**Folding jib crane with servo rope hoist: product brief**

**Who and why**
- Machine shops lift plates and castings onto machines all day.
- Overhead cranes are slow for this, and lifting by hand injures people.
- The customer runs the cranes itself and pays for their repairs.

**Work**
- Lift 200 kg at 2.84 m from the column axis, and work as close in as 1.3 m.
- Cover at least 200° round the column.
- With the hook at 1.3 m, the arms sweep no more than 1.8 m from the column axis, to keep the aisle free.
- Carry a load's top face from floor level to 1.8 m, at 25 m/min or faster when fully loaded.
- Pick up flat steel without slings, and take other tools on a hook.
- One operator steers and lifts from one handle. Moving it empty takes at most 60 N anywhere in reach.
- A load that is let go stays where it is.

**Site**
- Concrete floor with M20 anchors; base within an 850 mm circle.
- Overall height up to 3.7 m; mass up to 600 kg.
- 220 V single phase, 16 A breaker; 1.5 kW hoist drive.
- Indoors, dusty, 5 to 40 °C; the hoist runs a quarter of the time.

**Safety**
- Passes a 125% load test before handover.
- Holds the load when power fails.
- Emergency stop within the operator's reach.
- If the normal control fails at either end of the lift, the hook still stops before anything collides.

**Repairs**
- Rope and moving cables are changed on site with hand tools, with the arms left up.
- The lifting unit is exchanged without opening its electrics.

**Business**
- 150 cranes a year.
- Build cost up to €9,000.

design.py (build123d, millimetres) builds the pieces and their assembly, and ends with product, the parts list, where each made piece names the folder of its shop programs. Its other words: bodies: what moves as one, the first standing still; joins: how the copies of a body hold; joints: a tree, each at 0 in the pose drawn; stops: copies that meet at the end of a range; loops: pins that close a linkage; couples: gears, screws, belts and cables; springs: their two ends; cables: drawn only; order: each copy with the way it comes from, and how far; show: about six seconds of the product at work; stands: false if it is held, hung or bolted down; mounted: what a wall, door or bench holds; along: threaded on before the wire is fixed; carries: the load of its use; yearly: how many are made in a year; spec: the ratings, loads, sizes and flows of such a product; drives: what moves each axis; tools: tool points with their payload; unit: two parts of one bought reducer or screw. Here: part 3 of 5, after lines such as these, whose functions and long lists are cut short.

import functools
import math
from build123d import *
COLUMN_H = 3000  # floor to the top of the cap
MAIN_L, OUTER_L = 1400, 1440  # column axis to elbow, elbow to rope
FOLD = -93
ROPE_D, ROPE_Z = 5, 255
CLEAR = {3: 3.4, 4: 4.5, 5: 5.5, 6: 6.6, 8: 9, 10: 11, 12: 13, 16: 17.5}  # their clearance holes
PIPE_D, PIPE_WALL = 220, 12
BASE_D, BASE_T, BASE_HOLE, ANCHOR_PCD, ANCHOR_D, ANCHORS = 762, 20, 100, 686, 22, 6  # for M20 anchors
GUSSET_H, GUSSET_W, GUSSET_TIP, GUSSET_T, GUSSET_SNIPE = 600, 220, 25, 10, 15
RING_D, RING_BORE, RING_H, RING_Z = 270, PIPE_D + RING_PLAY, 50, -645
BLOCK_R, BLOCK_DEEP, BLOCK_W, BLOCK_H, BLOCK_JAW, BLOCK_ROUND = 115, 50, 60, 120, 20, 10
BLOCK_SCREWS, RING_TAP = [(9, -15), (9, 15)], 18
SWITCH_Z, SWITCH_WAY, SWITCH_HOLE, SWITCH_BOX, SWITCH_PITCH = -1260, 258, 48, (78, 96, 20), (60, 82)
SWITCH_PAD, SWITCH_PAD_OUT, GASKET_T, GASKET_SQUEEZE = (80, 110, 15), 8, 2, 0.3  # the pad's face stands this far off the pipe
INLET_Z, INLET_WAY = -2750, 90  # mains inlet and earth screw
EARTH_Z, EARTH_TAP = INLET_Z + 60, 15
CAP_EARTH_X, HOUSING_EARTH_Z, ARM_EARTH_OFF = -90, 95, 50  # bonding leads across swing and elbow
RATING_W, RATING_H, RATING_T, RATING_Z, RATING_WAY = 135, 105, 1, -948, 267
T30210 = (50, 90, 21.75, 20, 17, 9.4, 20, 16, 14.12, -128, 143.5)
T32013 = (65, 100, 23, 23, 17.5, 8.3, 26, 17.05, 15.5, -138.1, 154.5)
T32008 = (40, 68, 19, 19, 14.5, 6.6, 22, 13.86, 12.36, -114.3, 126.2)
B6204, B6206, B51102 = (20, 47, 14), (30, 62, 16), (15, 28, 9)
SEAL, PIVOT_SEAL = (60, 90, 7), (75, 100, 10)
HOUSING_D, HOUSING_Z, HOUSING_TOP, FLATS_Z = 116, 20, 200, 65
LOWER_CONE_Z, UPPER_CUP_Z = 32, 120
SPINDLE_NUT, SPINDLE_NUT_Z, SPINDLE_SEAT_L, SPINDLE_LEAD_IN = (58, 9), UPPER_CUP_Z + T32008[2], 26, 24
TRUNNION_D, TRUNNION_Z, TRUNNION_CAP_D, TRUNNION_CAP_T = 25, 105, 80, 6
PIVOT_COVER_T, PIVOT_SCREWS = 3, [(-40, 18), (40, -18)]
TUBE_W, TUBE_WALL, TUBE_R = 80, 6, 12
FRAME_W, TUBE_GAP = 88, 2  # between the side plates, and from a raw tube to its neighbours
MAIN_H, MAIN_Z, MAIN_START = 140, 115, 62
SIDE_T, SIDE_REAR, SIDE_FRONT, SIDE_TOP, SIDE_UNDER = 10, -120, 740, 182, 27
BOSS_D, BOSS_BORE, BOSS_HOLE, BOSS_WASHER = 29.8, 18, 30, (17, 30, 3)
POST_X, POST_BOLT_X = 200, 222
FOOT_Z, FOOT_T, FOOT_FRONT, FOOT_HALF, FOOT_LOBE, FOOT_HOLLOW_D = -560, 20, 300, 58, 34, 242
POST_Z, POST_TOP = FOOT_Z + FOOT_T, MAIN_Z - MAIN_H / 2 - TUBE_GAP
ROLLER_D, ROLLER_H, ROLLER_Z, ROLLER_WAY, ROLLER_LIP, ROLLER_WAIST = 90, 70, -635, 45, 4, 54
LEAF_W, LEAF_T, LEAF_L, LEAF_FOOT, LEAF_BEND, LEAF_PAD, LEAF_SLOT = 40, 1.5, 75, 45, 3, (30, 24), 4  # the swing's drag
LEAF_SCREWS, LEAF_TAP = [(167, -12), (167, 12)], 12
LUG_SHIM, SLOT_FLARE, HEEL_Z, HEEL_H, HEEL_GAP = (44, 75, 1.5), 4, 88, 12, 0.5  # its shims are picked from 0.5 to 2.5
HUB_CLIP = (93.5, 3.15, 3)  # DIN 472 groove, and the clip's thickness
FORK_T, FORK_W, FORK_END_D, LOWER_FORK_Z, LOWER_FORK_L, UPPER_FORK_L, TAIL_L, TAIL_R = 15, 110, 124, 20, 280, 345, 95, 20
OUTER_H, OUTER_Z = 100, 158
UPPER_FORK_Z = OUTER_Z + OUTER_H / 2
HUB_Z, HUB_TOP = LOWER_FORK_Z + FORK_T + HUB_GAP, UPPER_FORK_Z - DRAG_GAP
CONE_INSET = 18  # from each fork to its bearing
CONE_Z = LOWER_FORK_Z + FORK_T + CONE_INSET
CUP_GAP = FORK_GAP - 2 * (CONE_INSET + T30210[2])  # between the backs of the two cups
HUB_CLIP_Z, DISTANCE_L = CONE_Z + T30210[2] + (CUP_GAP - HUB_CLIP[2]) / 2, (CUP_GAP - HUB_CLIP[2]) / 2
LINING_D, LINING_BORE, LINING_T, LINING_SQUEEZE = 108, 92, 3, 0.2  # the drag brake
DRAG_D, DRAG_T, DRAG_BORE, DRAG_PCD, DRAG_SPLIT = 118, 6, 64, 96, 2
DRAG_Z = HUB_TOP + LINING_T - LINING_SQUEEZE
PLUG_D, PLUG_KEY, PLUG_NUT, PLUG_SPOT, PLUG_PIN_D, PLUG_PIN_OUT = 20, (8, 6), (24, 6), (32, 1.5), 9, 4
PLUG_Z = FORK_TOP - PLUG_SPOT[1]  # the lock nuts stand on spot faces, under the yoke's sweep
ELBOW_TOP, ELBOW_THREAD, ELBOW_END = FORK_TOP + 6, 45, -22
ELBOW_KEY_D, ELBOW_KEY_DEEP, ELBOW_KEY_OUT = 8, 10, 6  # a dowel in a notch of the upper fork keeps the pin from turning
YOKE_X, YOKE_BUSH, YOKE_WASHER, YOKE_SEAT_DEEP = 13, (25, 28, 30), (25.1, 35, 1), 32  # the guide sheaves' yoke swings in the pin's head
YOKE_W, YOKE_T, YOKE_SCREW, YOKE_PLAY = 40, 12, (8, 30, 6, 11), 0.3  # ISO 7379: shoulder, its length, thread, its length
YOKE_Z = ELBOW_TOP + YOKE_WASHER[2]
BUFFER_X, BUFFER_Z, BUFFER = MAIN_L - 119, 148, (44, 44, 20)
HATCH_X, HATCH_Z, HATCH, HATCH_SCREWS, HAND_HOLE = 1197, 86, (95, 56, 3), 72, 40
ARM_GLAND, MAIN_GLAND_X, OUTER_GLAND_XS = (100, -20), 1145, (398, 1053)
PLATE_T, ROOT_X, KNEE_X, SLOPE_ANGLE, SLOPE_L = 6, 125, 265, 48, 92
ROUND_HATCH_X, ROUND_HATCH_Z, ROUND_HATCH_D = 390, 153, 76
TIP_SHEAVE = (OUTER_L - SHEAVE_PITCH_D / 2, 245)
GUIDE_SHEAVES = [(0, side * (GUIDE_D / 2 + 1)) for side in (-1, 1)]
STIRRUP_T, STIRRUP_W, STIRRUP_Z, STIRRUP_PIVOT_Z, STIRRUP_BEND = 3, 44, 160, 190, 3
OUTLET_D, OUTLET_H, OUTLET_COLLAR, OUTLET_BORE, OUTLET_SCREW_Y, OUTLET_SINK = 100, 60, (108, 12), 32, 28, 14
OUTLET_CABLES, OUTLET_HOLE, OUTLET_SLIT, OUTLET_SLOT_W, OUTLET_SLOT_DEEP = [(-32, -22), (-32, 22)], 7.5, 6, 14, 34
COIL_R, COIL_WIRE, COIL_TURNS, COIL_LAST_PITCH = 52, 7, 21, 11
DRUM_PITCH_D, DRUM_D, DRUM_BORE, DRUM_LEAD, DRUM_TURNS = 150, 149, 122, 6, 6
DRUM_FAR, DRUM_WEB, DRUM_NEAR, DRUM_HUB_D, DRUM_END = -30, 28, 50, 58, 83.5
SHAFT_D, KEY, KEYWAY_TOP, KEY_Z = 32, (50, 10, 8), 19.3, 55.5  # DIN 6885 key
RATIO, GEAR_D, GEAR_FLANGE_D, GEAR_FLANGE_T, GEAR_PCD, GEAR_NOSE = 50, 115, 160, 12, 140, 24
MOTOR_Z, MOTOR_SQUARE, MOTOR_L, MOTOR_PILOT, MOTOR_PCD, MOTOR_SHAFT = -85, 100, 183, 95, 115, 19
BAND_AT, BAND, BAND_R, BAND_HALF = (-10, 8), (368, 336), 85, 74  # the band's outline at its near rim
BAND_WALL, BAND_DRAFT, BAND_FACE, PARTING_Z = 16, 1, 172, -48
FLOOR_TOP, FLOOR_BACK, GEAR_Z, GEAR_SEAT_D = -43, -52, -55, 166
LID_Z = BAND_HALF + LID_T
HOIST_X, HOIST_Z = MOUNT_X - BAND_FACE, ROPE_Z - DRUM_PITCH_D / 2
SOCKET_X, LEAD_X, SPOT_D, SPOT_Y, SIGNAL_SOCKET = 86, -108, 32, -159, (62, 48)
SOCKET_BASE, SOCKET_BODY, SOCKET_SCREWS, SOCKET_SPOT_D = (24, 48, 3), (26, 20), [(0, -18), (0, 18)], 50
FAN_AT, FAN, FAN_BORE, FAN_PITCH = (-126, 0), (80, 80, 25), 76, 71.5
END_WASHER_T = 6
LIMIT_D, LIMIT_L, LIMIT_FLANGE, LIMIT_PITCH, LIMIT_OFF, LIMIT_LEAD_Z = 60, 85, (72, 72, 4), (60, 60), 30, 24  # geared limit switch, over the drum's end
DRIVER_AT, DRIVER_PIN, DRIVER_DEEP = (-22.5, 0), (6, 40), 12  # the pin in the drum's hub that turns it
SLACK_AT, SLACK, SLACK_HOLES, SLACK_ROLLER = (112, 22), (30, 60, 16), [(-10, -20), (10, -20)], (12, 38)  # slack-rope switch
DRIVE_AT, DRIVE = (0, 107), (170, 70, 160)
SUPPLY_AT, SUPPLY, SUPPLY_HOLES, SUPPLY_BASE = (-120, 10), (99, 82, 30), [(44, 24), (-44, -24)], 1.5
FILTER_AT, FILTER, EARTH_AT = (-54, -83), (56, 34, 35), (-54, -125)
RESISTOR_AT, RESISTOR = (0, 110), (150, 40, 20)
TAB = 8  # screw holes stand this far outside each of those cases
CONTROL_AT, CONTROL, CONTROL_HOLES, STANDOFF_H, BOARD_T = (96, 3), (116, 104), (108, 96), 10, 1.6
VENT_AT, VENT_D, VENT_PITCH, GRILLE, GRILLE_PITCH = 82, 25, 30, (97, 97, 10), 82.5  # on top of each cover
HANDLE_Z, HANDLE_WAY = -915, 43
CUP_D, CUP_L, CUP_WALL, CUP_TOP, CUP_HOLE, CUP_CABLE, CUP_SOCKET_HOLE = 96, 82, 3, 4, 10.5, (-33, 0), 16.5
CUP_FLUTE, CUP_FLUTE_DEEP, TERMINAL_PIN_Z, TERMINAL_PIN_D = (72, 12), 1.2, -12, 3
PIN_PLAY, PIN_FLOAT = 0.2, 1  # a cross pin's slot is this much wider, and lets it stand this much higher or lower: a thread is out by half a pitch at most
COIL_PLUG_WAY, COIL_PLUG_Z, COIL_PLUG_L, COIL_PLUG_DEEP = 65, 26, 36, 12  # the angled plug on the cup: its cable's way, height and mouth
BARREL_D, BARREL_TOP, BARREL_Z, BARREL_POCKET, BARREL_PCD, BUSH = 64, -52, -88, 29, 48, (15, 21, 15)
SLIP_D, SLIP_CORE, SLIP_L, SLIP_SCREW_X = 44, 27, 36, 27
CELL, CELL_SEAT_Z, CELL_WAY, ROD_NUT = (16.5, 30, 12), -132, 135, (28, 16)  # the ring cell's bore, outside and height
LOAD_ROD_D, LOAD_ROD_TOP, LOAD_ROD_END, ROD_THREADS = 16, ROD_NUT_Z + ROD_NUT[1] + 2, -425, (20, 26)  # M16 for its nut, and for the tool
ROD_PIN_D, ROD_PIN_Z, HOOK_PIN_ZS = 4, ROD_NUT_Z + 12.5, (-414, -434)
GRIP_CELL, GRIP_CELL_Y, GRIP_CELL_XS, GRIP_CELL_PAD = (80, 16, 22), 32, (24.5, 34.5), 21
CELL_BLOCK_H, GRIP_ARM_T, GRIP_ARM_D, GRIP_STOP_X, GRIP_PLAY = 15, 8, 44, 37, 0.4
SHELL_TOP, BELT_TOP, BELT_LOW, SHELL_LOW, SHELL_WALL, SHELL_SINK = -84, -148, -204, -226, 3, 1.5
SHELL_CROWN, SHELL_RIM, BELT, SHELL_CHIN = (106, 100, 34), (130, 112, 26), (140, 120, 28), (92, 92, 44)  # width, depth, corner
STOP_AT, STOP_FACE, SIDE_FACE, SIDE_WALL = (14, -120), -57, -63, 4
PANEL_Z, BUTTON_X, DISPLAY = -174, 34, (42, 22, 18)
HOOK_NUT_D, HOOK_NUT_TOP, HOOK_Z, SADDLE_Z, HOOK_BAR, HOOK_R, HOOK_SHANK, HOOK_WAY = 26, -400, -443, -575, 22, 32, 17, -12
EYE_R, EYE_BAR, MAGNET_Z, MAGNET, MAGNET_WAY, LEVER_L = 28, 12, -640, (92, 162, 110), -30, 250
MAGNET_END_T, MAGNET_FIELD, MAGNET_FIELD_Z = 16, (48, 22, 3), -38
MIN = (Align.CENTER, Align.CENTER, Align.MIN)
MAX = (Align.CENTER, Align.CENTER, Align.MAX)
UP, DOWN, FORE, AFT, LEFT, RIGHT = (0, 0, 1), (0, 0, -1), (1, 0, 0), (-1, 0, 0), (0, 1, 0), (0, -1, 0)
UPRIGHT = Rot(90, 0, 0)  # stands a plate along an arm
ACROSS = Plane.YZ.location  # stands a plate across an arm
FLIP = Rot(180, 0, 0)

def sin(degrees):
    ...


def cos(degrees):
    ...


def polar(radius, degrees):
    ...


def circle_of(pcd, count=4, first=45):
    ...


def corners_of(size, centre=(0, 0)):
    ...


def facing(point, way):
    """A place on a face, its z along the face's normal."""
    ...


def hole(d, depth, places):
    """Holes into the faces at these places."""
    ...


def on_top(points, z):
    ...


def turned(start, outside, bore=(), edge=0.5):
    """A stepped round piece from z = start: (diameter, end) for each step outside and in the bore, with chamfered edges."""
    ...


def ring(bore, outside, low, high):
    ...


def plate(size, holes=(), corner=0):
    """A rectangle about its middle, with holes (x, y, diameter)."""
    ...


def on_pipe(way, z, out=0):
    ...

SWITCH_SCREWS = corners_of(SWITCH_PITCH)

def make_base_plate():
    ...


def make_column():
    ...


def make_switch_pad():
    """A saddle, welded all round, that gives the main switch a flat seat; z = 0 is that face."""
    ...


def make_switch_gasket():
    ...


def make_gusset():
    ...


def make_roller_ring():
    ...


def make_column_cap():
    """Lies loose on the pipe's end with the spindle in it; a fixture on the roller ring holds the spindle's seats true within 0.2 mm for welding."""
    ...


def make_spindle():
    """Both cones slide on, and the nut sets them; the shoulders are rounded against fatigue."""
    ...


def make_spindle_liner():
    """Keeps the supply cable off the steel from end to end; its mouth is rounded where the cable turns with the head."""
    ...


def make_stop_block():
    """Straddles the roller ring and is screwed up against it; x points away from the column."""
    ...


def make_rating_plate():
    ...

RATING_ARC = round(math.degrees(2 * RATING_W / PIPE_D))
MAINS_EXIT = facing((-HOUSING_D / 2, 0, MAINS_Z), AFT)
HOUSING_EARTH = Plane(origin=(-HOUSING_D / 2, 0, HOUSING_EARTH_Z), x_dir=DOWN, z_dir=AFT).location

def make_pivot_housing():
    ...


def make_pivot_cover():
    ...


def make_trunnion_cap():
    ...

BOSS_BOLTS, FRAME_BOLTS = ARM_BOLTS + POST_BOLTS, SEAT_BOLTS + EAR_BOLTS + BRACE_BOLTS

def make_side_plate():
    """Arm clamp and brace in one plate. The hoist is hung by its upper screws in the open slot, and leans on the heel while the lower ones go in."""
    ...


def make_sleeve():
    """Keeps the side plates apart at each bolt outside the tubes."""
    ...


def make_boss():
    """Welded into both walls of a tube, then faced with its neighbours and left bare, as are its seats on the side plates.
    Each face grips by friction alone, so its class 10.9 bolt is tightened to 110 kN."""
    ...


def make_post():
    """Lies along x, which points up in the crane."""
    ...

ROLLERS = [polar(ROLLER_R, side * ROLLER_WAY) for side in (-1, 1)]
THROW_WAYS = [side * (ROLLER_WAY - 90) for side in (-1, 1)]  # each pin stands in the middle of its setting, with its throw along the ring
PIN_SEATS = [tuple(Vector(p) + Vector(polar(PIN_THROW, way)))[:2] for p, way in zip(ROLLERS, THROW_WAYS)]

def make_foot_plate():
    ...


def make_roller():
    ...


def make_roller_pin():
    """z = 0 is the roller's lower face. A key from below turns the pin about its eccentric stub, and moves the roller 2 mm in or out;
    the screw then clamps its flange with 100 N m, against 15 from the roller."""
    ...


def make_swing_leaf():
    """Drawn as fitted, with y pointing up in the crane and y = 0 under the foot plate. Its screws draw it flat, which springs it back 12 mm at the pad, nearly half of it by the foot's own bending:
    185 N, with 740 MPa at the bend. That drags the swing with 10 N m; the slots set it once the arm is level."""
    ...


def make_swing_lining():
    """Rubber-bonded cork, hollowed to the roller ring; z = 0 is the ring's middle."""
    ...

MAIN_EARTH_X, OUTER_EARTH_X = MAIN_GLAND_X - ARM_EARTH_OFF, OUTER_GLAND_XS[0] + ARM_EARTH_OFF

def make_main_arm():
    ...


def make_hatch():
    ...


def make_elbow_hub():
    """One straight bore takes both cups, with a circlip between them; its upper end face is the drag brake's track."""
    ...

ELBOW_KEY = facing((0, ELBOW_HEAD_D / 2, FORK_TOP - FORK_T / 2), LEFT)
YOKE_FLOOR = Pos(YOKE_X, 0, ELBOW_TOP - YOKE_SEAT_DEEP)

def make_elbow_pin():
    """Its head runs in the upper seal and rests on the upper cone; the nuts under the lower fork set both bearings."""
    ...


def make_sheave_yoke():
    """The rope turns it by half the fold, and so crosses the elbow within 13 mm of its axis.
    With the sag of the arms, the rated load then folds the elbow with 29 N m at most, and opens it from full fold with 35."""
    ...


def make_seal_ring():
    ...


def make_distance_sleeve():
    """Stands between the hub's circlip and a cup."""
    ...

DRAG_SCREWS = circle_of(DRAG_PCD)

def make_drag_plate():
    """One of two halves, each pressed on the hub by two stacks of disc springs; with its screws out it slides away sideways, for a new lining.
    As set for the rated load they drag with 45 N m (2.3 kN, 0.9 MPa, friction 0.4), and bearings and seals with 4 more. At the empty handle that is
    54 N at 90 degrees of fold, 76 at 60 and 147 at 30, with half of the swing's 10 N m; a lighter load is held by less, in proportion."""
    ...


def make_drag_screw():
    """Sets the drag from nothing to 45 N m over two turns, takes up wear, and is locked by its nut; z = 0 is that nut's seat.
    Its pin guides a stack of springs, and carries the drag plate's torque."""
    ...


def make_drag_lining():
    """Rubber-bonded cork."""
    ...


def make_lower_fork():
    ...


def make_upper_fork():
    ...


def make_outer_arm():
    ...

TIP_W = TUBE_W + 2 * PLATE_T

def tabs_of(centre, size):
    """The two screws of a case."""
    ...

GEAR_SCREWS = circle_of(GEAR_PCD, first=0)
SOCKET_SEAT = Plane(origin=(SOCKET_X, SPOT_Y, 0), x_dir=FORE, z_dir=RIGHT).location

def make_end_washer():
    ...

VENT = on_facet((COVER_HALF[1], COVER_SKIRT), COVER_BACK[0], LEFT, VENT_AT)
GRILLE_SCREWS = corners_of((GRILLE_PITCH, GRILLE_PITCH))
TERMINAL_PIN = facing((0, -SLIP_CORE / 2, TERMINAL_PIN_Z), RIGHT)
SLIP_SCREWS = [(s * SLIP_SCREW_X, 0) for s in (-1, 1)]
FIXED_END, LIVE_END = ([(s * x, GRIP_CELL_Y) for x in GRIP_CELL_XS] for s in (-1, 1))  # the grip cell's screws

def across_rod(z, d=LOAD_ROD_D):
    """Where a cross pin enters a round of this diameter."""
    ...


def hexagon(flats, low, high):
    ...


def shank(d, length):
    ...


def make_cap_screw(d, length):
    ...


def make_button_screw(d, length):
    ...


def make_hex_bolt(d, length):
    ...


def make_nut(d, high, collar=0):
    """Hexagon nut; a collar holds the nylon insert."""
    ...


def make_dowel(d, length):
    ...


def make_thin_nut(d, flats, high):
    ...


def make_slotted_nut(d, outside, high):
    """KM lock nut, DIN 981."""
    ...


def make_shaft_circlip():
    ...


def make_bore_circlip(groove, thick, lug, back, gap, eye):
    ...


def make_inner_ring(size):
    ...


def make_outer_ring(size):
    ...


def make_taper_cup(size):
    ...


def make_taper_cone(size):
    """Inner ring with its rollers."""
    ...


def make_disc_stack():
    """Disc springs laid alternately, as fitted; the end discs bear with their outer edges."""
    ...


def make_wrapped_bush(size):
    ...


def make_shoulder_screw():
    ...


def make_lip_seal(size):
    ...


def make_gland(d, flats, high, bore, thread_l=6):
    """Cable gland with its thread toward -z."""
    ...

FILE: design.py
def make_socket(d, flats, out, bore, deep):
    """Round panel socket: thread behind, hexagon and mating barrel in front."""
    with BuildPart() as socket:
        add(turned(-deep, [(d - 4, -10), (d, out)], [(0, 3), (bore, out)]))
        add(hexagon(flats, 0, 3))
    return socket.part


def make_mains_socket():
    """Angled surface socket: base, body with the cable's entry along x, and mating barrel."""
    wide, high = SOCKET_BODY
    with BuildPart() as socket:
        with BuildSketch():
            SlotOverall(SOCKET_BASE[1], SOCKET_BASE[0], rotation=90)
            with Locations(*SOCKET_SCREWS):
                Circle(CLEAR[4] / 2, mode=Mode.SUBTRACT)
        extrude(amount=SOCKET_BASE[2])
        add(turned(0, [(wide, high), (20, high + 22)], [(0, high + 3), (16, high + 22)]))
        add(make_gland(12, 14, 12, 9, 4).moved(facing((wide / 2, 0, high / 2 + 1), FORE)))
    return socket.part


def make_signal_socket():
    with BuildPart() as socket:
        add(turned(-19, [(12, -15), (16, 0), (20, 4)], [(0, -5), (12, 4)], 0.4))
        Cylinder(4.2, 5, align=MAX)
    return socket.part


def make_signal_plug():
    """z = 0 is its socket's seat."""
    with BuildPart() as plug:
        add(turned(-4.5, [(12, 4), (20, 10), (19, 36), (17, 46)], [(8.7, 4.5), (0, 46)], 0.4))
        add(hole(COIL_WIRE + 0.4, 12, [Pos(0, 0, 46)]), mode=Mode.SUBTRACT)
    return plug.part


CUP_SOCKET_OUT, CUP_SOCKET_IN = 9, 12


def make_cup_socket():
    """Fitted from inside, with the slip ring's leads on it; z = 0 is the top of the cup."""
    out = CUP_SOCKET_OUT
    with BuildPart() as socket:
        add(turned(-CUP_SOCKET_IN, [(12, -CUP_TOP - 3), (20, -CUP_TOP), (16, out)], [(0, 0), (12, out)], 0.4))
        Cylinder(4.2, out - 4, align=MIN)
    return socket.part


def make_coil_plug():
    """Angled plug; its cable leaves along x."""
    out, mouth = CUP_SOCKET_OUT, facing((COIL_PLUG_L, 0, COIL_PLUG_Z), FORE)
    with BuildPart() as plug:
        add(turned(0.5, [(12, out), (20, out + 6), (19, COIL_PLUG_Z + 10)], [(8.7, out + 0.5), (0, COIL_PLUG_Z + 10)], 0.4))
        add(hole(16, COIL_PLUG_L, [mouth]))
        add(hole(COIL_WIRE + 0.4, COIL_PLUG_DEEP, [mouth]), mode=Mode.SUBTRACT)
    return plug.part


def make_cable_tie():
    """Round a cable along z, with its tail along x."""
    with BuildPart() as tie:
        add(ring(8.6, 11.2, -2.4, 2.4))
        with Locations((5, 0, 0)):
            Box(6, 8, 8, align=(Align.MIN, Align.CENTER, Align.CENTER))
            Box(32, 1.3, 4.8, align=(Align.MIN, Align.CENTER, Align.CENTER))
    return tie.part


TAG_W, TAG_T, TAG_END, TAG_TUBE, TAG_BARREL, LOCK_WASHER_T = 10, 1.7, 18, 5.5, 8, 1.6


def make_ring_terminal():
    """Its wire leaves along x."""
    with BuildPart() as tag:
        with BuildSketch():
            Circle(TAG_W / 2)
            Rectangle(TAG_W / 2 + 0.1, TAG_W, align=(Align.MIN, Align.CENTER))
            Circle(3.2, mode=Mode.SUBTRACT)
        extrude(amount=TAG_T)
        for x, w, h, r in ((TAG_W / 2, TAG_W, TAG_T, 0.3), (TAG_END - TAG_BARREL, TAG_TUBE, TAG_TUBE, 2.7)):  # the flat palm opens into the tube
            with BuildSketch(Plane.YZ.offset(x)):
                RectangleRounded(w, h, r, align=(Align.CENTER, Align.MIN))
        loft()
        mouth = facing((TAG_END, 0, TAG_TUBE / 2), FORE)
        add(hole(TAG_TUBE, TAG_BARREL, [mouth]))
        add(hole(3.8, TAG_BARREL, [mouth]), mode=Mode.SUBTRACT)
    return tag.part


def make_lock_washer():
    with BuildPart() as washer:
        add(ring(6.5, 9.9, 0, LOCK_WASHER_T))
        with Locations(Location((-5, 0, LOCK_WASHER_T / 2), (30, 0, 0))):  # the slanting split
            Box(5, 0.3, 4 * LOCK_WASHER_T, mode=Mode.SUBTRACT)
    return washer.part


def make_mains_plug():
    with BuildPart() as plug:
        add(turned(8, [(28, 26), (34, 62), (22, 74)], [(20, 22), (0, 74)], edge=1))
        with PolarLocations(18, 10):
            with Locations((0, 0, 44)):
                Cylinder(2.5, 28, mode=Mode.SUBTRACT)
    return plug.part


def make_buffer():
    with BuildPart() as buffer:
        Box(*BUFFER, align=MIN)
        fillet(buffer.edges().filter_by(Axis.Z), 5)
        add(shank(6, 8))
    return buffer.part


SWITCH_BODY_L, SWITCH_GRIP_Y, SWITCH_GRIP_L = 36, 11.5, 20


def make_switch_box():
    """Its body stands in the column, with a cord grip for each cable."""
    with BuildPart() as box:
        add(plate(SWITCH_BOX, [(*p, CLEAR[5]) for p in SWITCH_SCREWS], 8))
        Cylinder(SWITCH_HOLE / 2 - 2, SWITCH_BODY_L, align=MAX)
        for s in (-1, 1):
            add(make_gland(12, 17, SWITCH_GRIP_L, 9).moved(Pos(0, s * SWITCH_GRIP_Y, -SWITCH_BODY_L) * FLIP))
    return box.part


def make_switch_dial():
    return plate((68, 68, 5), corner=5)


def make_switch_knob():
    with BuildPart() as knob:
        add(turned(0, [(54, 10)], edge=1.5))
        Box(12, 50, 26, align=MIN, rotation=(0, 0, 50))
    return knob.part


def make_gearbox_case():
    with BuildPart() as case:
        add(turned(GEAR_Z - GEAR_FLANGE_T, [(GEAR_FLANGE_D, GEAR_Z), (GEAR_D - 0.04, FLOOR_TOP), (GEAR_D - 1, GEAR_NOSE)], edge=1))
        with Locations((0, 0, MOTOR_Z)):
            Box(MOTOR_SQUARE, MOTOR_SQUARE, GEAR_Z - GEAR_FLANGE_T - MOTOR_Z, align=MIN)
        add(turned(MOTOR_Z, [(MOTOR_PILOT + 0.04, MOTOR_Z + 4), (40.1, GEAR_NOSE)], edge=0), mode=Mode.SUBTRACT)
        add(hole(CLEAR[8], GEAR_FLANGE_T, on_top(GEAR_SCREWS, GEAR_Z)), mode=Mode.SUBTRACT)
        add(hole(8, 16, [facing((*p, MOTOR_Z), DOWN) for p in MOTOR_SCREWS]), mode=Mode.SUBTRACT)
    return case.part


MOTOR_SCREWS = circle_of(MOTOR_PCD)
SHAFT_END, MOTOR_SHAFT_END = DRUM_END - 2, MOTOR_Z + 45


def make_gearbox_input():
    with BuildPart() as hub:
        add(turned(MOTOR_Z + 6, [(40, -28.5)], [(MOTOR_SHAFT, MOTOR_SHAFT_END), (0, -28.5)]))
        with Locations((MOTOR_SHAFT / 2, 0, MOTOR_SHAFT_END)):  # keyway
            Box(5.6, 6, MOTOR_SHAFT_END - MOTOR_Z, align=MAX, mode=Mode.SUBTRACT)
    return hub.part


KEY_SEAT = Plane(origin=(SHAFT_D / 2 - 5, 0, KEY_Z), x_dir=UP, z_dir=FORE).location


def make_key(size, edge=0):
    with BuildPart() as key:
        with BuildSketch():
            SlotOverall(*size[:2])
        extrude(amount=size[2])
        if edge:
            chamfer(key.faces().filter_by(Plane.XY).edges(), edge)
    return key.part


def make_gearbox_output():
    with BuildPart() as shaft:
        add(turned(-28, [(40, DRUM_WEB), (SHAFT_D, SHAFT_END)]))
        add(KEY_SEAT * make_key((KEY[0] + 0.2, *KEY[1:])), mode=Mode.SUBTRACT)
        add(hole(12, 28, [Pos(0, 0, SHAFT_END)]), mode=Mode.SUBTRACT)
    return shaft.part


MOTOR_PLUGS = [(180, -130), (0, -190), (0, -240)]  # power, brake and encoder


def make_motor_stator():
    """Case with winding, brake and encoder; z = 0 is the flange's face."""
    with BuildPart() as motor:
        with BuildSketch():
            RectangleRounded(MOTOR_SQUARE, MOTOR_SQUARE, 6)
        extrude(amount=-10)
        with BuildSketch():
            RegularPolygon(MOTOR_SQUARE / 2 - 1, 8, major_radius=False, rotation=22.5)
        extrude(amount=35 - MOTOR_L)
        add(turned(-MOTOR_L, [(86, -10), (MOTOR_PILOT, 3)], edge=1))
        for way, z in MOTOR_PLUGS:
            add(hole(24, 28, [facing((*polar(66, way), z - MOTOR_Z), (*polar(1, way), 0))]))
        add(turned(20 - MOTOR_L, [(25.1, -130), (52, -15), (25.1, 3)], edge=0), mode=Mode.SUBTRACT)
        add(hole(CLEAR[8], 10, on_top(MOTOR_SCREWS, 0)), mode=Mode.SUBTRACT)
    return motor.part


def make_motor_rotor():
    with BuildPart() as rotor:
        add(turned(21 - MOTOR_L, [(25, -129), (51, -16), (25, 3), (MOTOR_SHAFT, MOTOR_SHAFT_END - MOTOR_Z)]))
        add(Plane(origin=(MOTOR_SHAFT / 2 - 3.5, 0, 26), x_dir=UP, z_dir=FORE).location * make_key((32, 6, 6)))
    return rotor.part


def case_with_tabs(size):
    """A bought case on its base, with a screw tab at each end."""
    with BuildPart() as case:
        Box(*size, align=MIN)
        add(plate((size[0] + 4 * TAB - 2, 30, 2), [(*p, CLEAR[4]) for p in tabs_of((0, 0), size)], 3))
    return case.part


def make_servo_drive():
    with BuildPart() as drive:
        add(case_with_tabs(DRIVE))
        with Locations((0, DRIVE[1] / 2, DRIVE[2] / 2)):  # heat sink
            with GridLocations(10, 0, 15, 1):
                Box(6, 30, DRIVE[2] - 20, mode=Mode.SUBTRACT)
        with Locations((-40, -DRIVE[1] / 2, 125)):  # mains terminals
            Box(50, 16, 18)
    return drive.part


SUPPLY_STEP, TERMINAL_PITCH, TERMINALS = 17, 9.5, 5
TERMINAL_X, TERMINAL_Y = (SUPPLY[0] - SUPPLY_STEP) / 2, 3 + (TERMINALS * TERMINAL_PITCH - SUPPLY[1]) / 2

def make_power_supply():
    length, wide, high = SUPPLY
    with BuildPart() as supply:
        with Locations((-SUPPLY_STEP / 2, 0, 0)):
            Box(length - SUPPLY_STEP, wide, high, align=MIN)
        Box(length, wide, SUPPLY_BASE, align=MIN)
        with Locations((TERMINAL_X - 1, TERMINAL_Y, 0)):
            Box(SUPPLY_STEP - 2, TERMINALS * TERMINAL_PITCH + 1.5, high - 13, align=MIN)
            with GridLocations(0, TERMINAL_PITCH, 1, TERMINALS + 1):
                Box(SUPPLY_STEP - 2, 1.5, high - 5, align=MIN)
        with Locations((TERMINAL_X, TERMINAL_Y, high - 13)):
            with GridLocations(0, TERMINAL_PITCH, 1, TERMINALS):
                Cylinder(0.35 * TERMINAL_PITCH, 2.5, align=MIN)
                with Locations((0, 0, 2.5)):
                    Box(0.6 * TERMINAL_PITCH, 1, 1.6, mode=Mode.SUBTRACT)
        with Locations(Location((length / 2 - SUPPLY_STEP, wide / 2 - 5, high / 2), (0, 90, 0))):  # trims the output voltage
            Cylinder(2.5, 4, align=MIN)
        with Locations((-SUPPLY_STEP / 2, 0, high)):
            with GridLocations(8, 8, 8, 8):
                Cylinder(2.5, 2, mode=Mode.SUBTRACT)
        with Locations((*SUPPLY_HOLES[1], SUPPLY_BASE)):  # notch for the rear screw
            Box(12, 10, high, align=MIN, mode=Mode.SUBTRACT)
        add(hole(3.5, SUPPLY_BASE, on_top(SUPPLY_HOLES, SUPPLY_BASE)), mode=Mode.SUBTRACT)
    return supply.part


def make_brake_resistor():
    with BuildPart() as resistor:
        add(case_with_tabs(RESISTOR))
        with Locations((0, 0, RESISTOR[2])):
            with GridLocations(0, 7, 1, 5):
                Box(RESISTOR[0], 3, 4, mode=Mode.SUBTRACT)
    return resistor.part


def make_standoff():
    with BuildPart() as standoff:
        Cylinder(3.245, STANDOFF_H, align=MIN)
        chamfer(standoff.edges().filter_by(GeomType.CIRCLE), 0.44)
        add(Rot(0, 0, 30) * hexagon(5.5, 0, STANDOFF_H), mode=Mode.INTERSECT)
        add(hole(3, 6, [Pos(0, 0, STANDOFF_H)]), mode=Mode.SUBTRACT)
        add(turned(-6, [(3, -0.75), (2.35, 0)], edge=0))
        chamfer(standoff.edges().group_by(Axis.Z)[0], 0.3)
    return standoff.part


LIMIT_SHAFT_D, LIMIT_FORK, LIMIT_FORK_Z, LIMIT_GLAND_L = 10, (29, 16, 6), -12, 20


def make_limit_switch():
    """Two cams, each set by its own worm screw under the hood, turn once for 4.7 m of rope and repeat within 7 mm of it; z = 0 is the flange's seat."""
    with BuildPart() as switch:
        add(plate(LIMIT_FLANGE, [(*p, CLEAR[4]) for p in corners_of(LIMIT_PITCH)], 6))
        add(turned(0, [(LIMIT_D, 40), (LIMIT_D - 3, LIMIT_L)], edge=1))
        add(make_gland(12, 15, LIMIT_GLAND_L, 5.4).moved(facing((LIMIT_D / 2, 0, LIMIT_LEAD_Z), FORE)))
        add(hole(LIMIT_SHAFT_D + 0.1, 16, [Pos() * FLIP]), mode=Mode.SUBTRACT)
    return switch.part


def make_limit_fork():
    """The switch's shaft with its driver, whose slot takes the drum's pin and forgives half a millimetre of offset."""
    reach, wide, thick = LIMIT_FORK
    with BuildPart() as fork:
        with BuildSketch(Plane.XY.offset(LIMIT_FORK_Z)):
            Circle(wide / 2)
            Rectangle(reach, wide, align=(Align.MAX, Align.CENTER))
            SlotCenterPoint((-reach, 0), (DRIVER_AT[0] + 2, 0), DRIVER_PIN[0] + 0.1, mode=Mode.SUBTRACT)
        extrude(amount=thick)
        add(turned(LIMIT_FORK_Z + 1, [(LIMIT_SHAFT_D, 15.9)]))
    return fork.part


def make_limit_standoff():
    with BuildPart() as standoff:
        add(hexagon(7, 0, LIMIT_OFF))
        add(shank(4, 8))
        add(hole(4, 10, [Pos(0, 0, LIMIT_OFF)]), mode=Mode.SUBTRACT)
    return standoff.part


SLACK_PIVOT = (0, SLACK[1] / 2 - 10)
SLACK_TIP = (24, (DRUM_PITCH_D - ROPE_D - SLACK_ROLLER[0]) / 2 - SLACK_AT[1])


def make_slack_switch():
    with BuildPart() as switch:
        add(plate(SLACK, [(*p, CLEAR[4]) for p in SLACK_HOLES], 3))
        add(hole(8.1, 10, [Pos(*SLACK_PIVOT, SLACK[2])]), mode=Mode.SUBTRACT)
    return switch.part


def make_slack_lever():
    """Its long roller bears under the rope with 2 N; the contact opens when a slack rope lets it rise."""
    low = SLACK[2] + 1
    with BuildPart() as lever:
        with BuildSketch(Plane.XY.offset(low)):
            SlotCenterPoint((Vector(SLACK_PIVOT) + Vector(SLACK_TIP)) / 2, SLACK_TIP, 10)
        extrude(amount=4)
        add(hole(8, 11, [Pos(*SLACK_PIVOT, low)]))
        with Locations(SLACK_TIP):
            add(turned(low + 4, [(5, low + 5), (SLACK_ROLLER[0], low + 5 + SLACK_ROLLER[1])]))
    return lever.part


FAN_HUB, FAN_STRUT = 35, 3


def make_fan_frame():
    """The air leaves at z = 0, between the struts."""
    with BuildPart() as frame:
        add(plate(FAN, [(0, 0, FAN_BORE), *[(*p, CLEAR[4]) for p in corners_of((FAN_PITCH, FAN_PITCH))]], 3.5))
        Cylinder(FAN_HUB / 2, FAN_STRUT, align=MIN)
        for way in (0, 90):
            Box(FAN_BORE + 1, 4, FAN_STRUT, align=MIN, rotation=(0, 0, way))
    return frame.part


def make_fan_rotor():
    with BuildPart() as rotor:
        add(turned(FAN_STRUT, [(FAN_HUB, FAN[2] - 0.5)], edge=1))
        with PolarLocations(FAN_HUB / 2 - 3, 7):
            with Locations((0, 0, (FAN_STRUT + FAN[2]) / 2)):
                Box(21, 1, 22, align=(Align.MIN, Align.CENTER, Align.CENTER), rotation=(40, 0, 0))
    return rotor.part


def make_vent_grille():
    """Its filter mat lies behind the slats."""
    with BuildPart() as grille:
        add(plate(GRILLE, [(*p, CLEAR[4]) for p in GRILLE_SCREWS], 6))
        Cylinder(44, GRILLE[2] - 3, align=MIN, mode=Mode.SUBTRACT)
        with BuildSketch():
            with GridLocations(7, 0, 12, 1):
                Rectangle(4.5, GRILLE[1])
            Circle(43, mode=Mode.INTERSECT)
        extrude(amount=GRILLE[2], mode=Mode.SUBTRACT)
    return grille.part


def make_rope_terminal():
    with BuildPart() as terminal:
        add(turned(-18, [(10, 8), (11, 60)], [(0, 20), (ROPE_D + 0.2, 60)]))
        add(hexagon(13, 8, 16))
        add(hole(TERMINAL_PIN_D, SLIP_CORE, [TERMINAL_PIN]), mode=Mode.SUBTRACT)
    return terminal.part


THRUST_BALL, THRUST_R = 4.76, sum(B51102[:2]) / 4


def make_thrust_washer(bore, outside):
    with BuildPart() as washer:
        add(ring(bore, outside, 0, (B51102[2] - 0.55 * THRUST_BALL) / 2))
        fillet(washer.edges().filter_by(GeomType.CIRCLE).group_by(Axis.Z)[0], 0.3)
        with Locations((0, 0, B51102[2] / 2 + 0.2)):
            Torus(THRUST_R, THRUST_BALL / 2 + 0.15, mode=Mode.SUBTRACT)
    return washer.part


def make_thrust_runner():
    """Shaft washer with its caged balls."""
    with BuildPart() as runner:
        add(make_thrust_washer(B51102[0], B51102[1] - 0.2))
        with Locations((0, 0, B51102[2] / 2 - 0.1)):
            add(ring(2 * THRUST_R - 5.4, 2 * THRUST_R + 5.4, -0.8, 0.8))
            with PolarLocations(THRUST_R, 12):
                Sphere(THRUST_BALL / 2 + 0.03)
    return runner.part


def make_slip_ring_body():
    with BuildPart() as body:
        add(turned(0, [(BARREL_D - 2, 3), (SLIP_D, SLIP_L)], [(SLIP_CORE + 0.2, SLIP_L)]))
        add(hole(CLEAR[3], 3, on_top(SLIP_SCREWS, 3)), mode=Mode.SUBTRACT)
    return body.part


def make_slip_ring_core():
    with BuildPart() as core:
        add(turned(1, [(SLIP_CORE, SLIP_L + 8)], [(B51102[0], SLIP_L + 8)]))
        with Locations((0, 0, TERMINAL_PIN_Z - TERMINAL_PIN_D / 2 - PIN_FLOAT - BARREL_TOP)):  # the terminal's pin drives it by this notch
            Box(TERMINAL_PIN_D + PIN_PLAY, SLIP_CORE, SLIP_L, align=MIN, mode=Mode.SUBTRACT)
    return core.part


def make_set_screw(d, length):
    with BuildPart() as screw:
        add(shank(d, length))
        add(hexagon(d / 2, -d / 2, 0), mode=Mode.SUBTRACT)
    return screw.part


def make_load_cell():
    """Ring cell, loaded on its raised inner rim."""
    return turned(0, [(CELL[1], CELL[2] - 1), (CELL[1] - 6, CELL[2])], [(CELL[0], CELL[2])], 0.3)


def make_grip_cell():
    """Single-point cell: a parallel flexure, which bears side force and moment without reading them."""
    long, wide, high = GRIP_CELL
    with BuildPart() as cell:
        with BuildSketch(Plane.XZ):
            Rectangle(long, high, align=(Align.CENTER, Align.MIN))
            with Locations((0, 0), (0, high)):
                Rectangle(long - 2 * GRIP_CELL_PAD, 2, mode=Mode.SUBTRACT)
            with Locations((0, high / 2)):
                Rectangle(long / 4, high / 2, mode=Mode.SUBTRACT)
                with GridLocations(long / 4, 0, 2, 1):
                    Circle(high / 2 - 2.5, mode=Mode.SUBTRACT)
        extrude(amount=wide / 2, both=True)
        for d, places in ((CLEAR[5], FIXED_END), (5, LIVE_END)):
            add(hole(d, high, [Pos(x, 0, high) for x, _ in places]), mode=Mode.SUBTRACT)
    return cell.part


def make_stop_body():
    with BuildPart() as body:
        Cylinder(10, 5, align=MIN)
        fillet(body.edges().group_by(Axis.Z)[-1], 1.2)
        Cylinder(8, 9.5, align=MAX)
        add(hole(13.42, 5, [Pos(0, 0, 5)]), mode=Mode.SUBTRACT)
    return body.part


def make_stop_head():
    with BuildPart() as head:
        with Locations((0, 0, 13)):
            Cylinder(15, 14, align=MIN)
        fillet(head.edges().group_by(Axis.Z)[-1], 7)
        fillet(head.edges().group_by(Axis.Z)[0], 1.5)
        with Locations((0, 0, 4.2)):
            Cylinder(6.56, 20, align=MIN)
        with BuildSketch(Plane.XY.offset(27)):  # arrows that show the way to turn
            for a in (0, 120, 240):
                SlotArc(CenterArc((0, 0), 5.7, a, 60), 1.05)
                with Locations(Pos(*polar(5.7, a)) * Rot(0, 0, a + 30)):
                    RegularPolygon(2.1, 3)
        extrude(amount=-0.7, mode=Mode.SUBTRACT)
    return head.part


def make_stop_nut():
    with BuildPart() as nut:
        add(ring(16, 20, -6, -2))
        with PolarLocations(10, 12):
            Cylinder(1, 6, align=MAX, mode=Mode.SUBTRACT)
    return nut.part


def make_stop_contacts():
    with BuildPart() as contacts:
        with Locations((0, 0, -9.5)):
            Box(20, 20, 6, align=MAX)
        fillet(contacts.edges().filter_by(Axis.Z), 2)
        with Locations((0, 0, -28)):
            with GridLocations(8.8, 0, 2, 1):
                Box(8.5, 17.8, 12.5, align=MIN)
            with GridLocations(8.8, 13.32, 2, 2):
                Box(2.8, 0.5, 6, align=MAX)
    return contacts.part


def make_panel_nut():
    with BuildPart() as nut:
        add(hexagon(14, -3, 0))
        Cylinder(6, 3, align=MAX, mode=Mode.SUBTRACT)
    return nut.part


def make_push_button():
    return turned(-18, [(10, -12), (12, 0), (14, 1.5), (9, 2)], edge=0.2)


def make_display():
    with BuildPart() as display:
        Box(*DISPLAY, align=MAX)
        add(plate((DISPLAY[0] + 5, DISPLAY[1] + 5, 2), corner=2))
        with Locations((0, 0, 2)):
            Box(DISPLAY[0] - 6, DISPLAY[1] - 6, 2, mode=Mode.SUBTRACT)
        with Locations((0, 0, -SHELL_WALL)):  # spring catches behind the wall
            Box(10, DISPLAY[1] + 1.4, 2, align=MAX)
    return display.part


BOWL_Z = SADDLE_Z - HOOK_BAR / 2 + HOOK_R


def make_hook():
    with BuildPart() as hook:
        with BuildLine(Plane.YZ) as spine:
            neck = Line((0, HOOK_Z), (0, HOOK_Z - 25))
            back = Spline(neck @ 1, (HOOK_R, BOWL_Z), tangents=((0, -1), (0, -1)))
            bowl = ThreePointArc(back @ 1, (0, BOWL_Z - HOOK_R), (-HOOK_R, BOWL_Z))
            Line(bowl @ 1, (-HOOK_R, BOWL_Z + 14))
        with BuildSketch(Plane.XY.offset(HOOK_Z)):
            Circle(HOOK_BAR / 2)
        sweep()
        fillet(hook.faces().filter_by(Plane.XY).sort_by(Axis.Z)[0].edges(), 7)
        add(Pos(0, 0, HOOK_Z) * FLIP * shank(LOAD_ROD_D, HOOK_SHANK))
        add(hole(ROD_PIN_D, LOAD_ROD_D, [Rot(0, 0, CELL_WAY - HOOK_WAY) * across_rod(HOOK_PIN_ZS[1])]), mode=Mode.SUBTRACT)
    return hook.part


def make_hook_latch():
    """A leaf of spring steel across the hook's mouth."""
    y, z, tip = -HOOK_BAR / 2, HOOK_Z - 22, (HOOK_BAR / 2 - HOOK_R + 1, BOWL_Z + 6)
    with BuildPart() as latch:
        with BuildSketch(Plane.YZ):
            Polygon((y - 0.05, z), (y - 0.05, z + 14), (y - 0.7, z + 14), (y - 0.7, z), (tip[0] - 0.8, tip[1]), tip, align=None)
        extrude(amount=6, both=True)
        add(ring(HOOK_BAR, HOOK_BAR + 1.6, z + 8, HOOK_Z))  # its band grips the hook's neck
    return latch.part


EYE_Z = SADDLE_Z + EYE_BAR / 2 - EYE_R
LEVER_Z = MAGNET_Z - 0.7 * MAGNET[2]


def make_magnet_eye():
    with BuildPart() as eye:
        with Locations((0, 0, EYE_Z)):
            Torus(EYE_R, EYE_BAR / 2, rotation=(90, 0, 0))
        with Locations((0, 0, MAGNET_Z)):
            Cone(20, 14, EYE_Z - EYE_R - MAGNET_Z, align=MIN)
            add(shank(16, 24))
    return eye.part


def make_magnet():
    w, length, h = MAGNET
    with BuildPart() as magnet:
        with BuildSketch(Plane.XZ):
            Polygon((-w / 2, -h), (-18, -h), (0, 12 - h), (18, -h), (w / 2, -h), (w / 2, -38), (24, 0), (-24, 0), (-w / 2, -38), align=None)
        extrude(amount=length / 2, both=True)
        fillet(magnet.edges().filter_by(Axis.Y).group_by(Axis.Z)[-2], 20)
        with Locations(*[(0, s * (length / 2 - MAGNET_END_T), 0) for s in (-1, 1)]):  # seams of the end plates
            Box(2 * w, 1.5, 3, mode=Mode.SUBTRACT)
            with Locations(*[(s * w / 2, 0, 0) for s in (-1, 1)]):
                Box(3, 1.5, h, align=MAX, mode=Mode.SUBTRACT)
        with BuildSketch(Plane.XZ.offset(length / 2)):  # sunk field in the front plate
            with Locations((0, MAGNET_FIELD_Z)):
                RectangleRounded(*MAGNET_FIELD)
        extrude(amount=-1.5, mode=Mode.SUBTRACT)
        add(hole(16, 27, [Pos()]), mode=Mode.SUBTRACT)
        add(hole(12, 20, [facing((0, -length / 2, LEVER_Z - MAGNET_Z), RIGHT)]), mode=Mode.SUBTRACT)
    return magnet.part


def make_magnet_lever():
    with BuildPart() as lever:
        Cylinder(16, 24, align=MIN)
        add(hole(14, LEVER_L - 90, [facing((0, 0, 14), AFT)]))
        add(hole(10, LEVER_L - 70, [facing((0, 0, 14), AFT)]))
        add(shank(12, 17))
    return lever.part


def make_lever_grip():
    return turned(0, [(20, 90)], [(10, 24), (0, 90)], 0.8)


COIL_TOP = STIRRUP_Z - OUTLET_H + 15  # its upper end stands in the outlet
COIL_PLUG = Pos(0, 0, HANDLE_Z) * Rot(0, 0, HANDLE_WAY) * Pos(*CUP_CABLE) * Rot(0, 0, COIL_PLUG_WAY)
COIL_END = (COIL_PLUG * Pos(COIL_PLUG_L - COIL_PLUG_DEEP, 0, COIL_PLUG_Z)).position


def make_coiled_cable():
    """Its turns close up toward the handle under their own weight. With both plugs drawn it winds off the rope, turn by turn."""
    x, y = OUTLET_CABLES[0]
    first, last = math.degrees(math.atan2(y, x)) + 40, HANDLE_WAY + COIL_PLUG_WAY
    top, low, steps = COIL_TOP - 62, HANDLE_Z + COIL_PLUG_Z + 2, 8 * COIL_TURNS
    first_pitch = 2 * (top - low) / COIL_TURNS - COIL_LAST_PITCH
    points = [(x, y, COIL_TOP), (x, y, COIL_TOP - 15), (x, y, COIL_TOP - 30)]
    for k in range(steps + 1):
        t = k / steps
        drop = COIL_TURNS * t * (first_pitch + (COIL_LAST_PITCH - first_pitch) * t / 2)
        points.append((*polar(COIL_R, first + t * (360 * (COIL_TURNS - 1) + last - first)), top - drop))
    points += [(COIL_PLUG * Pos(COIL_PLUG_L + out, aside, COIL_PLUG_Z)).position for out, aside in ((26, -11), (12, -0.6), (4, 0), (-4, 0), (-COIL_PLUG_DEEP, 0))]
    with BuildPart() as coil:
        with BuildLine():
            Spline(*points, tangents=(DOWN, (*polar(-1, HANDLE_WAY + COIL_PLUG_WAY), 0)))
        with BuildSketch(Plane.XY.offset(COIL_TOP)):
            with Locations((x, y)):
                Circle(COIL_WIRE / 2)
        sweep()
    return coil.part


# ======== Places

HEAD = Pos(0, 0, COLUMN_H) * Rot(0, 0, 90)
OUTER = HEAD * Pos(MAIN_L, 0, 0) * Rot(0, 0, FOLD)
YOKE = OUTER * Pos(YOKE_X, 0, YOKE_Z) * Rot(0, 0, -FOLD / 2)
HOIST = HEAD * Pos(HOIST_X, 0, HOIST_Z) * UPRIGHT
ROPE_LINE = OUTER * Pos(OUTER_L, 0, 0)
HANDLE = ROPE_LINE * Pos(0, 0, HANDLE_Z) * Rot(0, 0, HANDLE_WAY)
ROD, HOOK = HANDLE * Rot(0, 0, CELL_WAY), HANDLE * Rot(0, 0, HOOK_WAY)
LIFTER = HOOK * Rot(0, 0, MAGNET_WAY)
LEVER = LIFTER * Pos(0, -MAGNET[1] / 2, LEVER_Z) * UPRIGHT
PAD = HEAD * Rot(0, 0, SWITCH_WAY) * Pos(PIPE_D / 2 + SWITCH_PAD_OUT, 0, SWITCH_Z) * ACROSS
SWITCH = PAD * Pos(0, 0, GASKET_T - GASKET_SQUEEZE)
BLOCK = HEAD * Rot(0, 0, 180) * Pos(BLOCK_R, 0, RING_Z - BLOCK_JAW)
LID, BACK = HOIST * Pos(0, 0, LID_Z), HOIST * Pos(0, 0, FLOOR_BACK)
LIMIT = LID * Pos(0, 0, LIMIT_OFF)
COVERS = [HOIST * Pos(*BAND_AT, BAND_HALF), HOIST * Pos(*BAND_AT, -BAND_HALF) * Rot(0, 180, 0)]
ROLLER_PLACES = [HEAD * Pos(*p, ROLLER_Z) * Rot(0, 0, way) for p, way in zip(ROLLERS, THROW_WAYS)]
ROLLER_BEARINGS = [p * Pos(0, 0, z) for p in ROLLER_PLACES for z in (ROLLER_LIP, ROLLER_H - ROLLER_LIP - B6206[2])]
SHEAVES = [YOKE * Pos(*p, ROPE_Z - YOKE_Z) for p in GUIDE_SHEAVES] + [OUTER * Pos(TIP_SHEAVE[0], 0, TIP_SHEAVE[1]) * UPRIGHT]
PIVOT_TAPER = HEAD * Pos(0, 0, LOWER_CONE_Z + T32013[2]) * FLIP
ELBOW_TAPERS = [HEAD * Pos(MAIN_L, 0, CONE_Z + T30210[2]) * FLIP, HEAD * Pos(MAIN_L, 0, CONE_Z + T30210[2] + CUP_GAP)]
DRAG_HALVES = [OUTER * Rot(0, 0, turn) for turn in (0, 180)]
# The fold ends where the root's corner reaches a buffer; each striker lies flat on its buffer there
FOLD_MOST = round(180 - math.degrees(math.atan2(TIP_W / 2, ROOT_X) + math.asin((TUBE_W / 2 + BUFFER[2]) / math.hypot(ROOT_X, TIP_W / 2))) - 0.01, 2)
STRIKERS = [OUTER * Plane(origin=(ROOT_X, s * TIP_W / 2, BUFFER_Z), x_dir=UP, z_dir=(sin(FOLD_MOST), s * cos(FOLD_MOST), 0)).location for s in (-1, 1)]
SIDE_OUT, LUG_OUT = FRAME_W / 2 + SIDE_T, FRAME_W / 2 - LUG_SHIM[2]
STOP = HANDLE * facing((STOP_AT[0], STOP_FACE, STOP_AT[1]), RIGHT)
BUTTONS = [HANDLE * facing((s * BUTTON_X, -BELT[1] / 2, PANEL_Z), RIGHT) for s in (-1, 1)]
INLET, SOCKET = HEAD * on_pipe(INLET_WAY, INLET_Z), HOIST * SOCKET_SEAT
SLACK_SEAT, FAN_SEAT = HOIST * Pos(*SLACK_AT, FLOOR_TOP), BACK * Pos(*FAN_AT, -FAN[2])
GRILLE_SEATS = [cover * VENT * Pos(*p) for cover in COVERS for p in GRILLE_SCREWS]
# Earth screws at the column's foot, on the lid, and on both sides of swing and elbow; their seats are left bare of paint
EARTHS = [frame * Plane(origin=point, x_dir=wire, z_dir=normal).location for frame, point, wire, normal in (
    (HEAD, (*polar(PIPE_D / 2, INLET_WAY), EARTH_Z), DOWN, (*polar(1, INLET_WAY), 0)), (LID, (*EARTH_AT, 0), FORE, UP), (HEAD, (CAP_EARTH_X, 0, 0), FORE, UP),
    (HEAD * HOUSING_EARTH, (0, 0, 0), FORE, UP), (HEAD, (MAIN_EARTH_X, 0, MAIN_Z - MAIN_H / 2), FORE, DOWN), (OUTER, (OUTER_EARTH_X, 0, OUTER_Z - OUTER_H / 2), AFT, DOWN))]
TOOL_SOCKET = HANDLE * facing((SIDE_FACE, 0, STOP_AT[1]), AFT)
ROUND_HATCH = OUTER * Pos(ROUND_HATCH_X, -TUBE_W / 2, ROUND_HATCH_Z) * UPRIGHT
OUTER_PORTS = [OUTER * Pos(x, 0, OUTER_Z - OUTER_H / 2) * FLIP for x in OUTER_GLAND_XS]
SIGNAL_SOCKETS = [HOIST * facing((BAND_FACE, *SIGNAL_SOCKET), FORE), HEAD * Pos(MAIN_GLAND_X, 0, MAIN_Z - MAIN_H / 2) * FLIP, OUTER_PORTS[1]]
GLANDS = [HEAD * Pos(*ARM_GLAND, MAIN_Z + MAIN_H / 2), OUTER_PORTS[0]]
OVERLOAD_STOP = HANDLE * Pos(GRIP_STOP_X, 0)


def slope_at(x, z):
    return OUTER * Pos(x, 0, z) * Rot(0, -SLOPE_ANGLE, 0) * Pos(SLOPE_L / 2, 0, 0)


def both_sides(frame, x, y, z):
    """Seats on the near and the far side of an arm."""
    return [frame * facing((x, s * y, z), (0, s, 0)) for s in (-1, 1)]


def across_frame(places, y):
    """Seats at this y of the head, each facing away from its middle."""
    return [HEAD * facing((x, y, z), (0, y, 0)) for x, z in places]


def cross_pin(z, length):
    """Lays a pin along x, with its middle on the axis."""
    return facing((-length / 2, 0, z), FORE)


def copies(piece, places):
    return [place * piece for place in places]


if __name__ == "__main__":
    assembly = Compound(children=[
        HEAD * Pos(0, 0, -COLUMN_H) * make_base_plate(),  # Base plate-1
        HEAD * make_column(),  # Column-1
        *copies(make_gusset(), [HEAD * Rot(0, 0, 360 * k / ANCHORS) * Pos(PIPE_D / 2, GUSSET_T / 2, BASE_T - COLUMN_H) * UPRIGHT for k in range(ANCHORS)]),  # Gusset
        HEAD * Pos(0, 0, RING_Z) * make_roller_ring(),  # Roller ring-1
        HEAD * make_column_cap(),  # Column cap-1
        HEAD * make_spindle(),  # Spindle-1
        HEAD * make_spindle_liner(),  # Spindle liner-1
        BLOCK * make_stop_block(),  # Stop block-1
        *copies(make_cap_screw(10, 35), [BLOCK * Pos(*p) * FLIP for p in BLOCK_SCREWS]),  # Stop screw
        HEAD * Rot(0, 0, RATING_WAY - RATING_ARC / 2) * Pos(0, 0, RATING_Z) * make_rating_plate(),  # Rating plate-1
        PAD * make_switch_pad(),  # Switch pad-1
        SWITCH * Pos(0, 0, -GASKET_T) * make_switch_gasket(),  # Switch gasket-1
        SWITCH * make_switch_box(),  # Main switch box-1
        SWITCH * Pos(0, 0, SWITCH_BOX[2]) * make_switch_dial(),  # Main switch dial-1
        SWITCH * Pos(0, 0, SWITCH_BOX[2] + 5) * make_switch_knob(),  # Main switch knob-1
        *copies(make_button_screw(5, 30), [SWITCH * p for p in on_top(SWITCH_SCREWS, SWITCH_BOX[2])]),  # Switch screw
        INLET * make_socket(20, 24, 22, 16, 22),  # Mains inlet-1
        INLET * make_mains_plug(),  # Mains coupler-1
        *copies(make_ring_terminal(), EARTHS),  # Earth lug
        *copies(make_lock_washer(), [p * Pos(0, 0, TAG_T) for p in EARTHS]),  # Earth lock washer
        *copies(make_cap_screw(6, 16), [p * Pos(0, 0, TAG_T + LOCK_WASHER_T) for p in EARTHS]),  # Earth screw
        HEAD * make_pivot_housing(),  # Pivot housing-1
        PIVOT_TAPER * make_taper_cup(T32013),  # Large taper cup-1
        PIVOT_TAPER * make_taper_cone(T32013),  # Large taper cone-1
        HEAD * Pos(0, 0, UPPER_CUP_Z) * make_taper_cup(T32008),  # Small taper cup-1
        HEAD * Pos(0, 0, UPPER_CUP_Z) * make_taper_cone(T32008),  # Small taper cone-1
        HEAD * Pos(0, 0, HOUSING_Z + 1) * make_lip_seal(PIVOT_SEAL),  # Pivot seal-1
        HEAD * Pos(0, 0, SPINDLE_NUT_Z) * make_slotted_nut(T32008[0], *SPINDLE_NUT),  # Spindle nut-1
        HEAD * Pos(0, 0, HOUSING_TOP) * make_pivot_cover(),  # Pivot cover-1
        *copies(make_button_screw(5, 10), [HEAD * p for p in on_top(PIVOT_SCREWS, HOUSING_TOP + PIVOT_COVER_T)]),  # Pivot cover screw
        *copies(make_side_plate(), [HEAD * Pos(0, y, 0) * UPRIGHT for y in (-FRAME_W / 2, SIDE_OUT)]),  # Side plate
        *copies(make_trunnion_cap(), both_sides(HEAD, 0, SIDE_OUT, TRUNNION_Z)),  # Trunnion cap
        *copies(make_hex_bolt(12, 25), both_sides(HEAD, 0, SIDE_OUT + TRUNNION_CAP_T, TRUNNION_Z)),  # Trunnion screw
        *copies(make_sleeve(), [p * FLIP for p in across_frame(FRAME_BOLTS, FRAME_W / 2)]),  # Sleeve
        *copies(make_hex_bolt(12, 130), across_frame(FRAME_BOLTS, -SIDE_OUT)),  # Frame bolt
        *copies(make_nut(12, 10.8, 3.6), across_frame(FRAME_BOLTS, SIDE_OUT)),  # Frame nut
        *copies(make_boss(), [p * FLIP for p in across_frame(BOSS_BOLTS, FRAME_W / 2)]),  # Boss
        *copies(ring(*BOSS_WASHER[:2], 0, BOSS_WASHER[2]), across_frame(BOSS_BOLTS, -SIDE_OUT) + across_frame(BOSS_BOLTS, SIDE_OUT)),  # Boss washer
        *copies(make_hex_bolt(16, 140), across_frame(BOSS_BOLTS, -SIDE_OUT - BOSS_WASHER[2])),  # Boss bolt
        *copies(make_nut(16, 14.8, 4.8), across_frame(BOSS_BOLTS, SIDE_OUT + BOSS_WASHER[2])),  # Boss nut
        HEAD * Pos(POST_X, 0, 0) * Rot(0, -90, 0) * make_post(),  # Post-1
        HEAD * Pos(0, 0, FOOT_Z) * make_foot_plate(),  # Foot plate-1
        *copies(make_roller(), ROLLER_PLACES),  # Roller
        *copies(make_roller_pin(), ROLLER_PLACES),  # Roller pin
        *copies(make_inner_ring(B6206), ROLLER_BEARINGS),  # Roller bearing inner
        *copies(make_outer_ring(B6206), ROLLER_BEARINGS),  # Roller bearing outer
        *copies(make_shaft_circlip(), [p * Pos(0, 0, ROLLER_LIP - 1.5) for p in ROLLER_PLACES]),  # Roller circlip
        *copies(make_end_washer(), [HEAD * p for p in on_top(PIN_SEATS, POST_Z)]),  # End washer
        *copies(make_hex_bolt(12, 30), [HEAD * p for p in on_top(PIN_SEATS, POST_Z + END_WASHER_T)]),  # Roller screw
        HEAD * Pos(0, 0, FOOT_Z) * UPRIGHT * make_swing_leaf(),  # Swing leaf-1
        HEAD * Pos(0, 0, RING_Z + RING_H / 2) * make_swing_lining(),  # Swing lining-1
        *copies(make_cap_screw(6, 12), [HEAD * facing((*p, FOOT_Z - LEAF_T), DOWN) for p in LEAF_SCREWS]),  # Swing leaf screw
        HEAD * Pos(0, 0, MAIN_Z) * make_main_arm(),  # Main arm-1
        HEAD * Pos(MAIN_L, 0, HUB_Z) * make_elbow_hub(),  # Elbow hub-1
        *copies(make_taper_cup(T30210), ELBOW_TAPERS),  # Elbow taper cup
        *copies(make_taper_cone(T30210), ELBOW_TAPERS),  # Elbow taper cone
        *copies(make_lip_seal(SEAL), [HEAD * Pos(MAIN_L, 0, HUB_Z), HEAD * Pos(MAIN_L, 0, HUB_TOP) * FLIP]),  # Lip seal

        HEAD * Pos(MAIN_L, 0, HUB_CLIP_Z) * make_bore_circlip(HUB_CLIP[0], HUB_CLIP[2], 8.6, 7.6, 16, 3.5),  # Hub circlip-1
        *copies(make_distance_sleeve(), [HEAD * Pos(MAIN_L, 0, HUB_CLIP_Z + z) for z in (-DISTANCE_L, HUB_CLIP[2])]),  # Distance sleeve
        *copies(make_buffer(), both_sides(HEAD, BUFFER_X, TUBE_W / 2, BUFFER_Z)),  # Buffer
        HEAD * Pos(HATCH_X, -TUBE_W / 2, HATCH_Z) * UPRIGHT * make_hatch(),  # Hatch-1
        *copies(make_button_screw(5, 10), [HEAD * Pos(HATCH_X + s * HATCH_SCREWS / 2, -TUBE_W / 2 - HATCH[2], HATCH_Z) * UPRIGHT for s in (-1, 1)]),  # Hatch screw
        *copies(make_gland(16, 19, 26, 7.4), GLANDS),  # Signal gland
        *copies(make_signal_socket(), SIGNAL_SOCKETS),  # Signal socket
        *copies(make_signal_plug(), SIGNAL_SOCKETS),  # Signal plug
        HEAD * MAINS_EXIT * make_gland(16, 19, 26, 9),  # Pivot gland-1
        OUTER * make_elbow_pin(),  # Elbow pin-1
        OUTER * ELBOW_KEY * Pos(0, 0, -ELBOW_KEY_DEEP) * make_dowel(ELBOW_KEY_D, ELBOW_KEY_DEEP + ELBOW_KEY_OUT),  # Elbow key-1
        OUTER * Pos(YOKE_X, 0, ELBOW_TOP - YOKE_BUSH[2]) * make_wrapped_bush(YOKE_BUSH),  # Yoke bush-1
        OUTER * Pos(YOKE_X, 0, ELBOW_TOP) * ring(*YOKE_WASHER[:2], 0, YOKE_WASHER[2]),  # Yoke washer-1
        YOKE * make_sheave_yoke(),  # Sheave yoke-1
        OUTER * YOKE_FLOOR * Pos(0, 0, YOKE_SCREW[1]) * make_shoulder_screw(),  # Yoke screw-1
        OUTER * Pos(0, 0, CONE_Z - CONE_INSET) * make_seal_ring(),  # Seal ring-1
        *copies(make_drag_plate(), [p * Pos(0, 0, DRAG_Z) for p in DRAG_HALVES]),  # Drag plate
        *copies(make_drag_lining(), [p * Pos(0, 0, DRAG_Z - LINING_T) for p in DRAG_HALVES]),  # Drag lining
        *copies(make_disc_stack(), [OUTER * p for p in on_top(DRAG_SCREWS, DRAG_Z + DRAG_T)]),  # Drag spring
        *copies(make_drag_screw(), [OUTER * p for p in on_top(DRAG_SCREWS, PLUG_Z)]),  # Drag screw
        *copies(make_thin_nut(PLUG_D, *PLUG_NUT), [OUTER * p for p in on_top(DRAG_SCREWS, PLUG_Z)]),  # Drag nut
        *copies(make_slotted_nut(ELBOW_THREAD, 65, 10), [OUTER * Pos(0, 0, LOWER_FORK_Z - z) for z in (10, 20)]),  # Elbow nut
        OUTER * Pos(0, 0, LOWER_FORK_Z) * make_lower_fork(),  # Lower fork-1
        OUTER * Pos(0, 0, UPPER_FORK_Z) * make_upper_fork(),  # Upper fork-1
        OUTER * Pos(0, 0, OUTER_Z) * make_outer_arm(),  # Outer arm-1
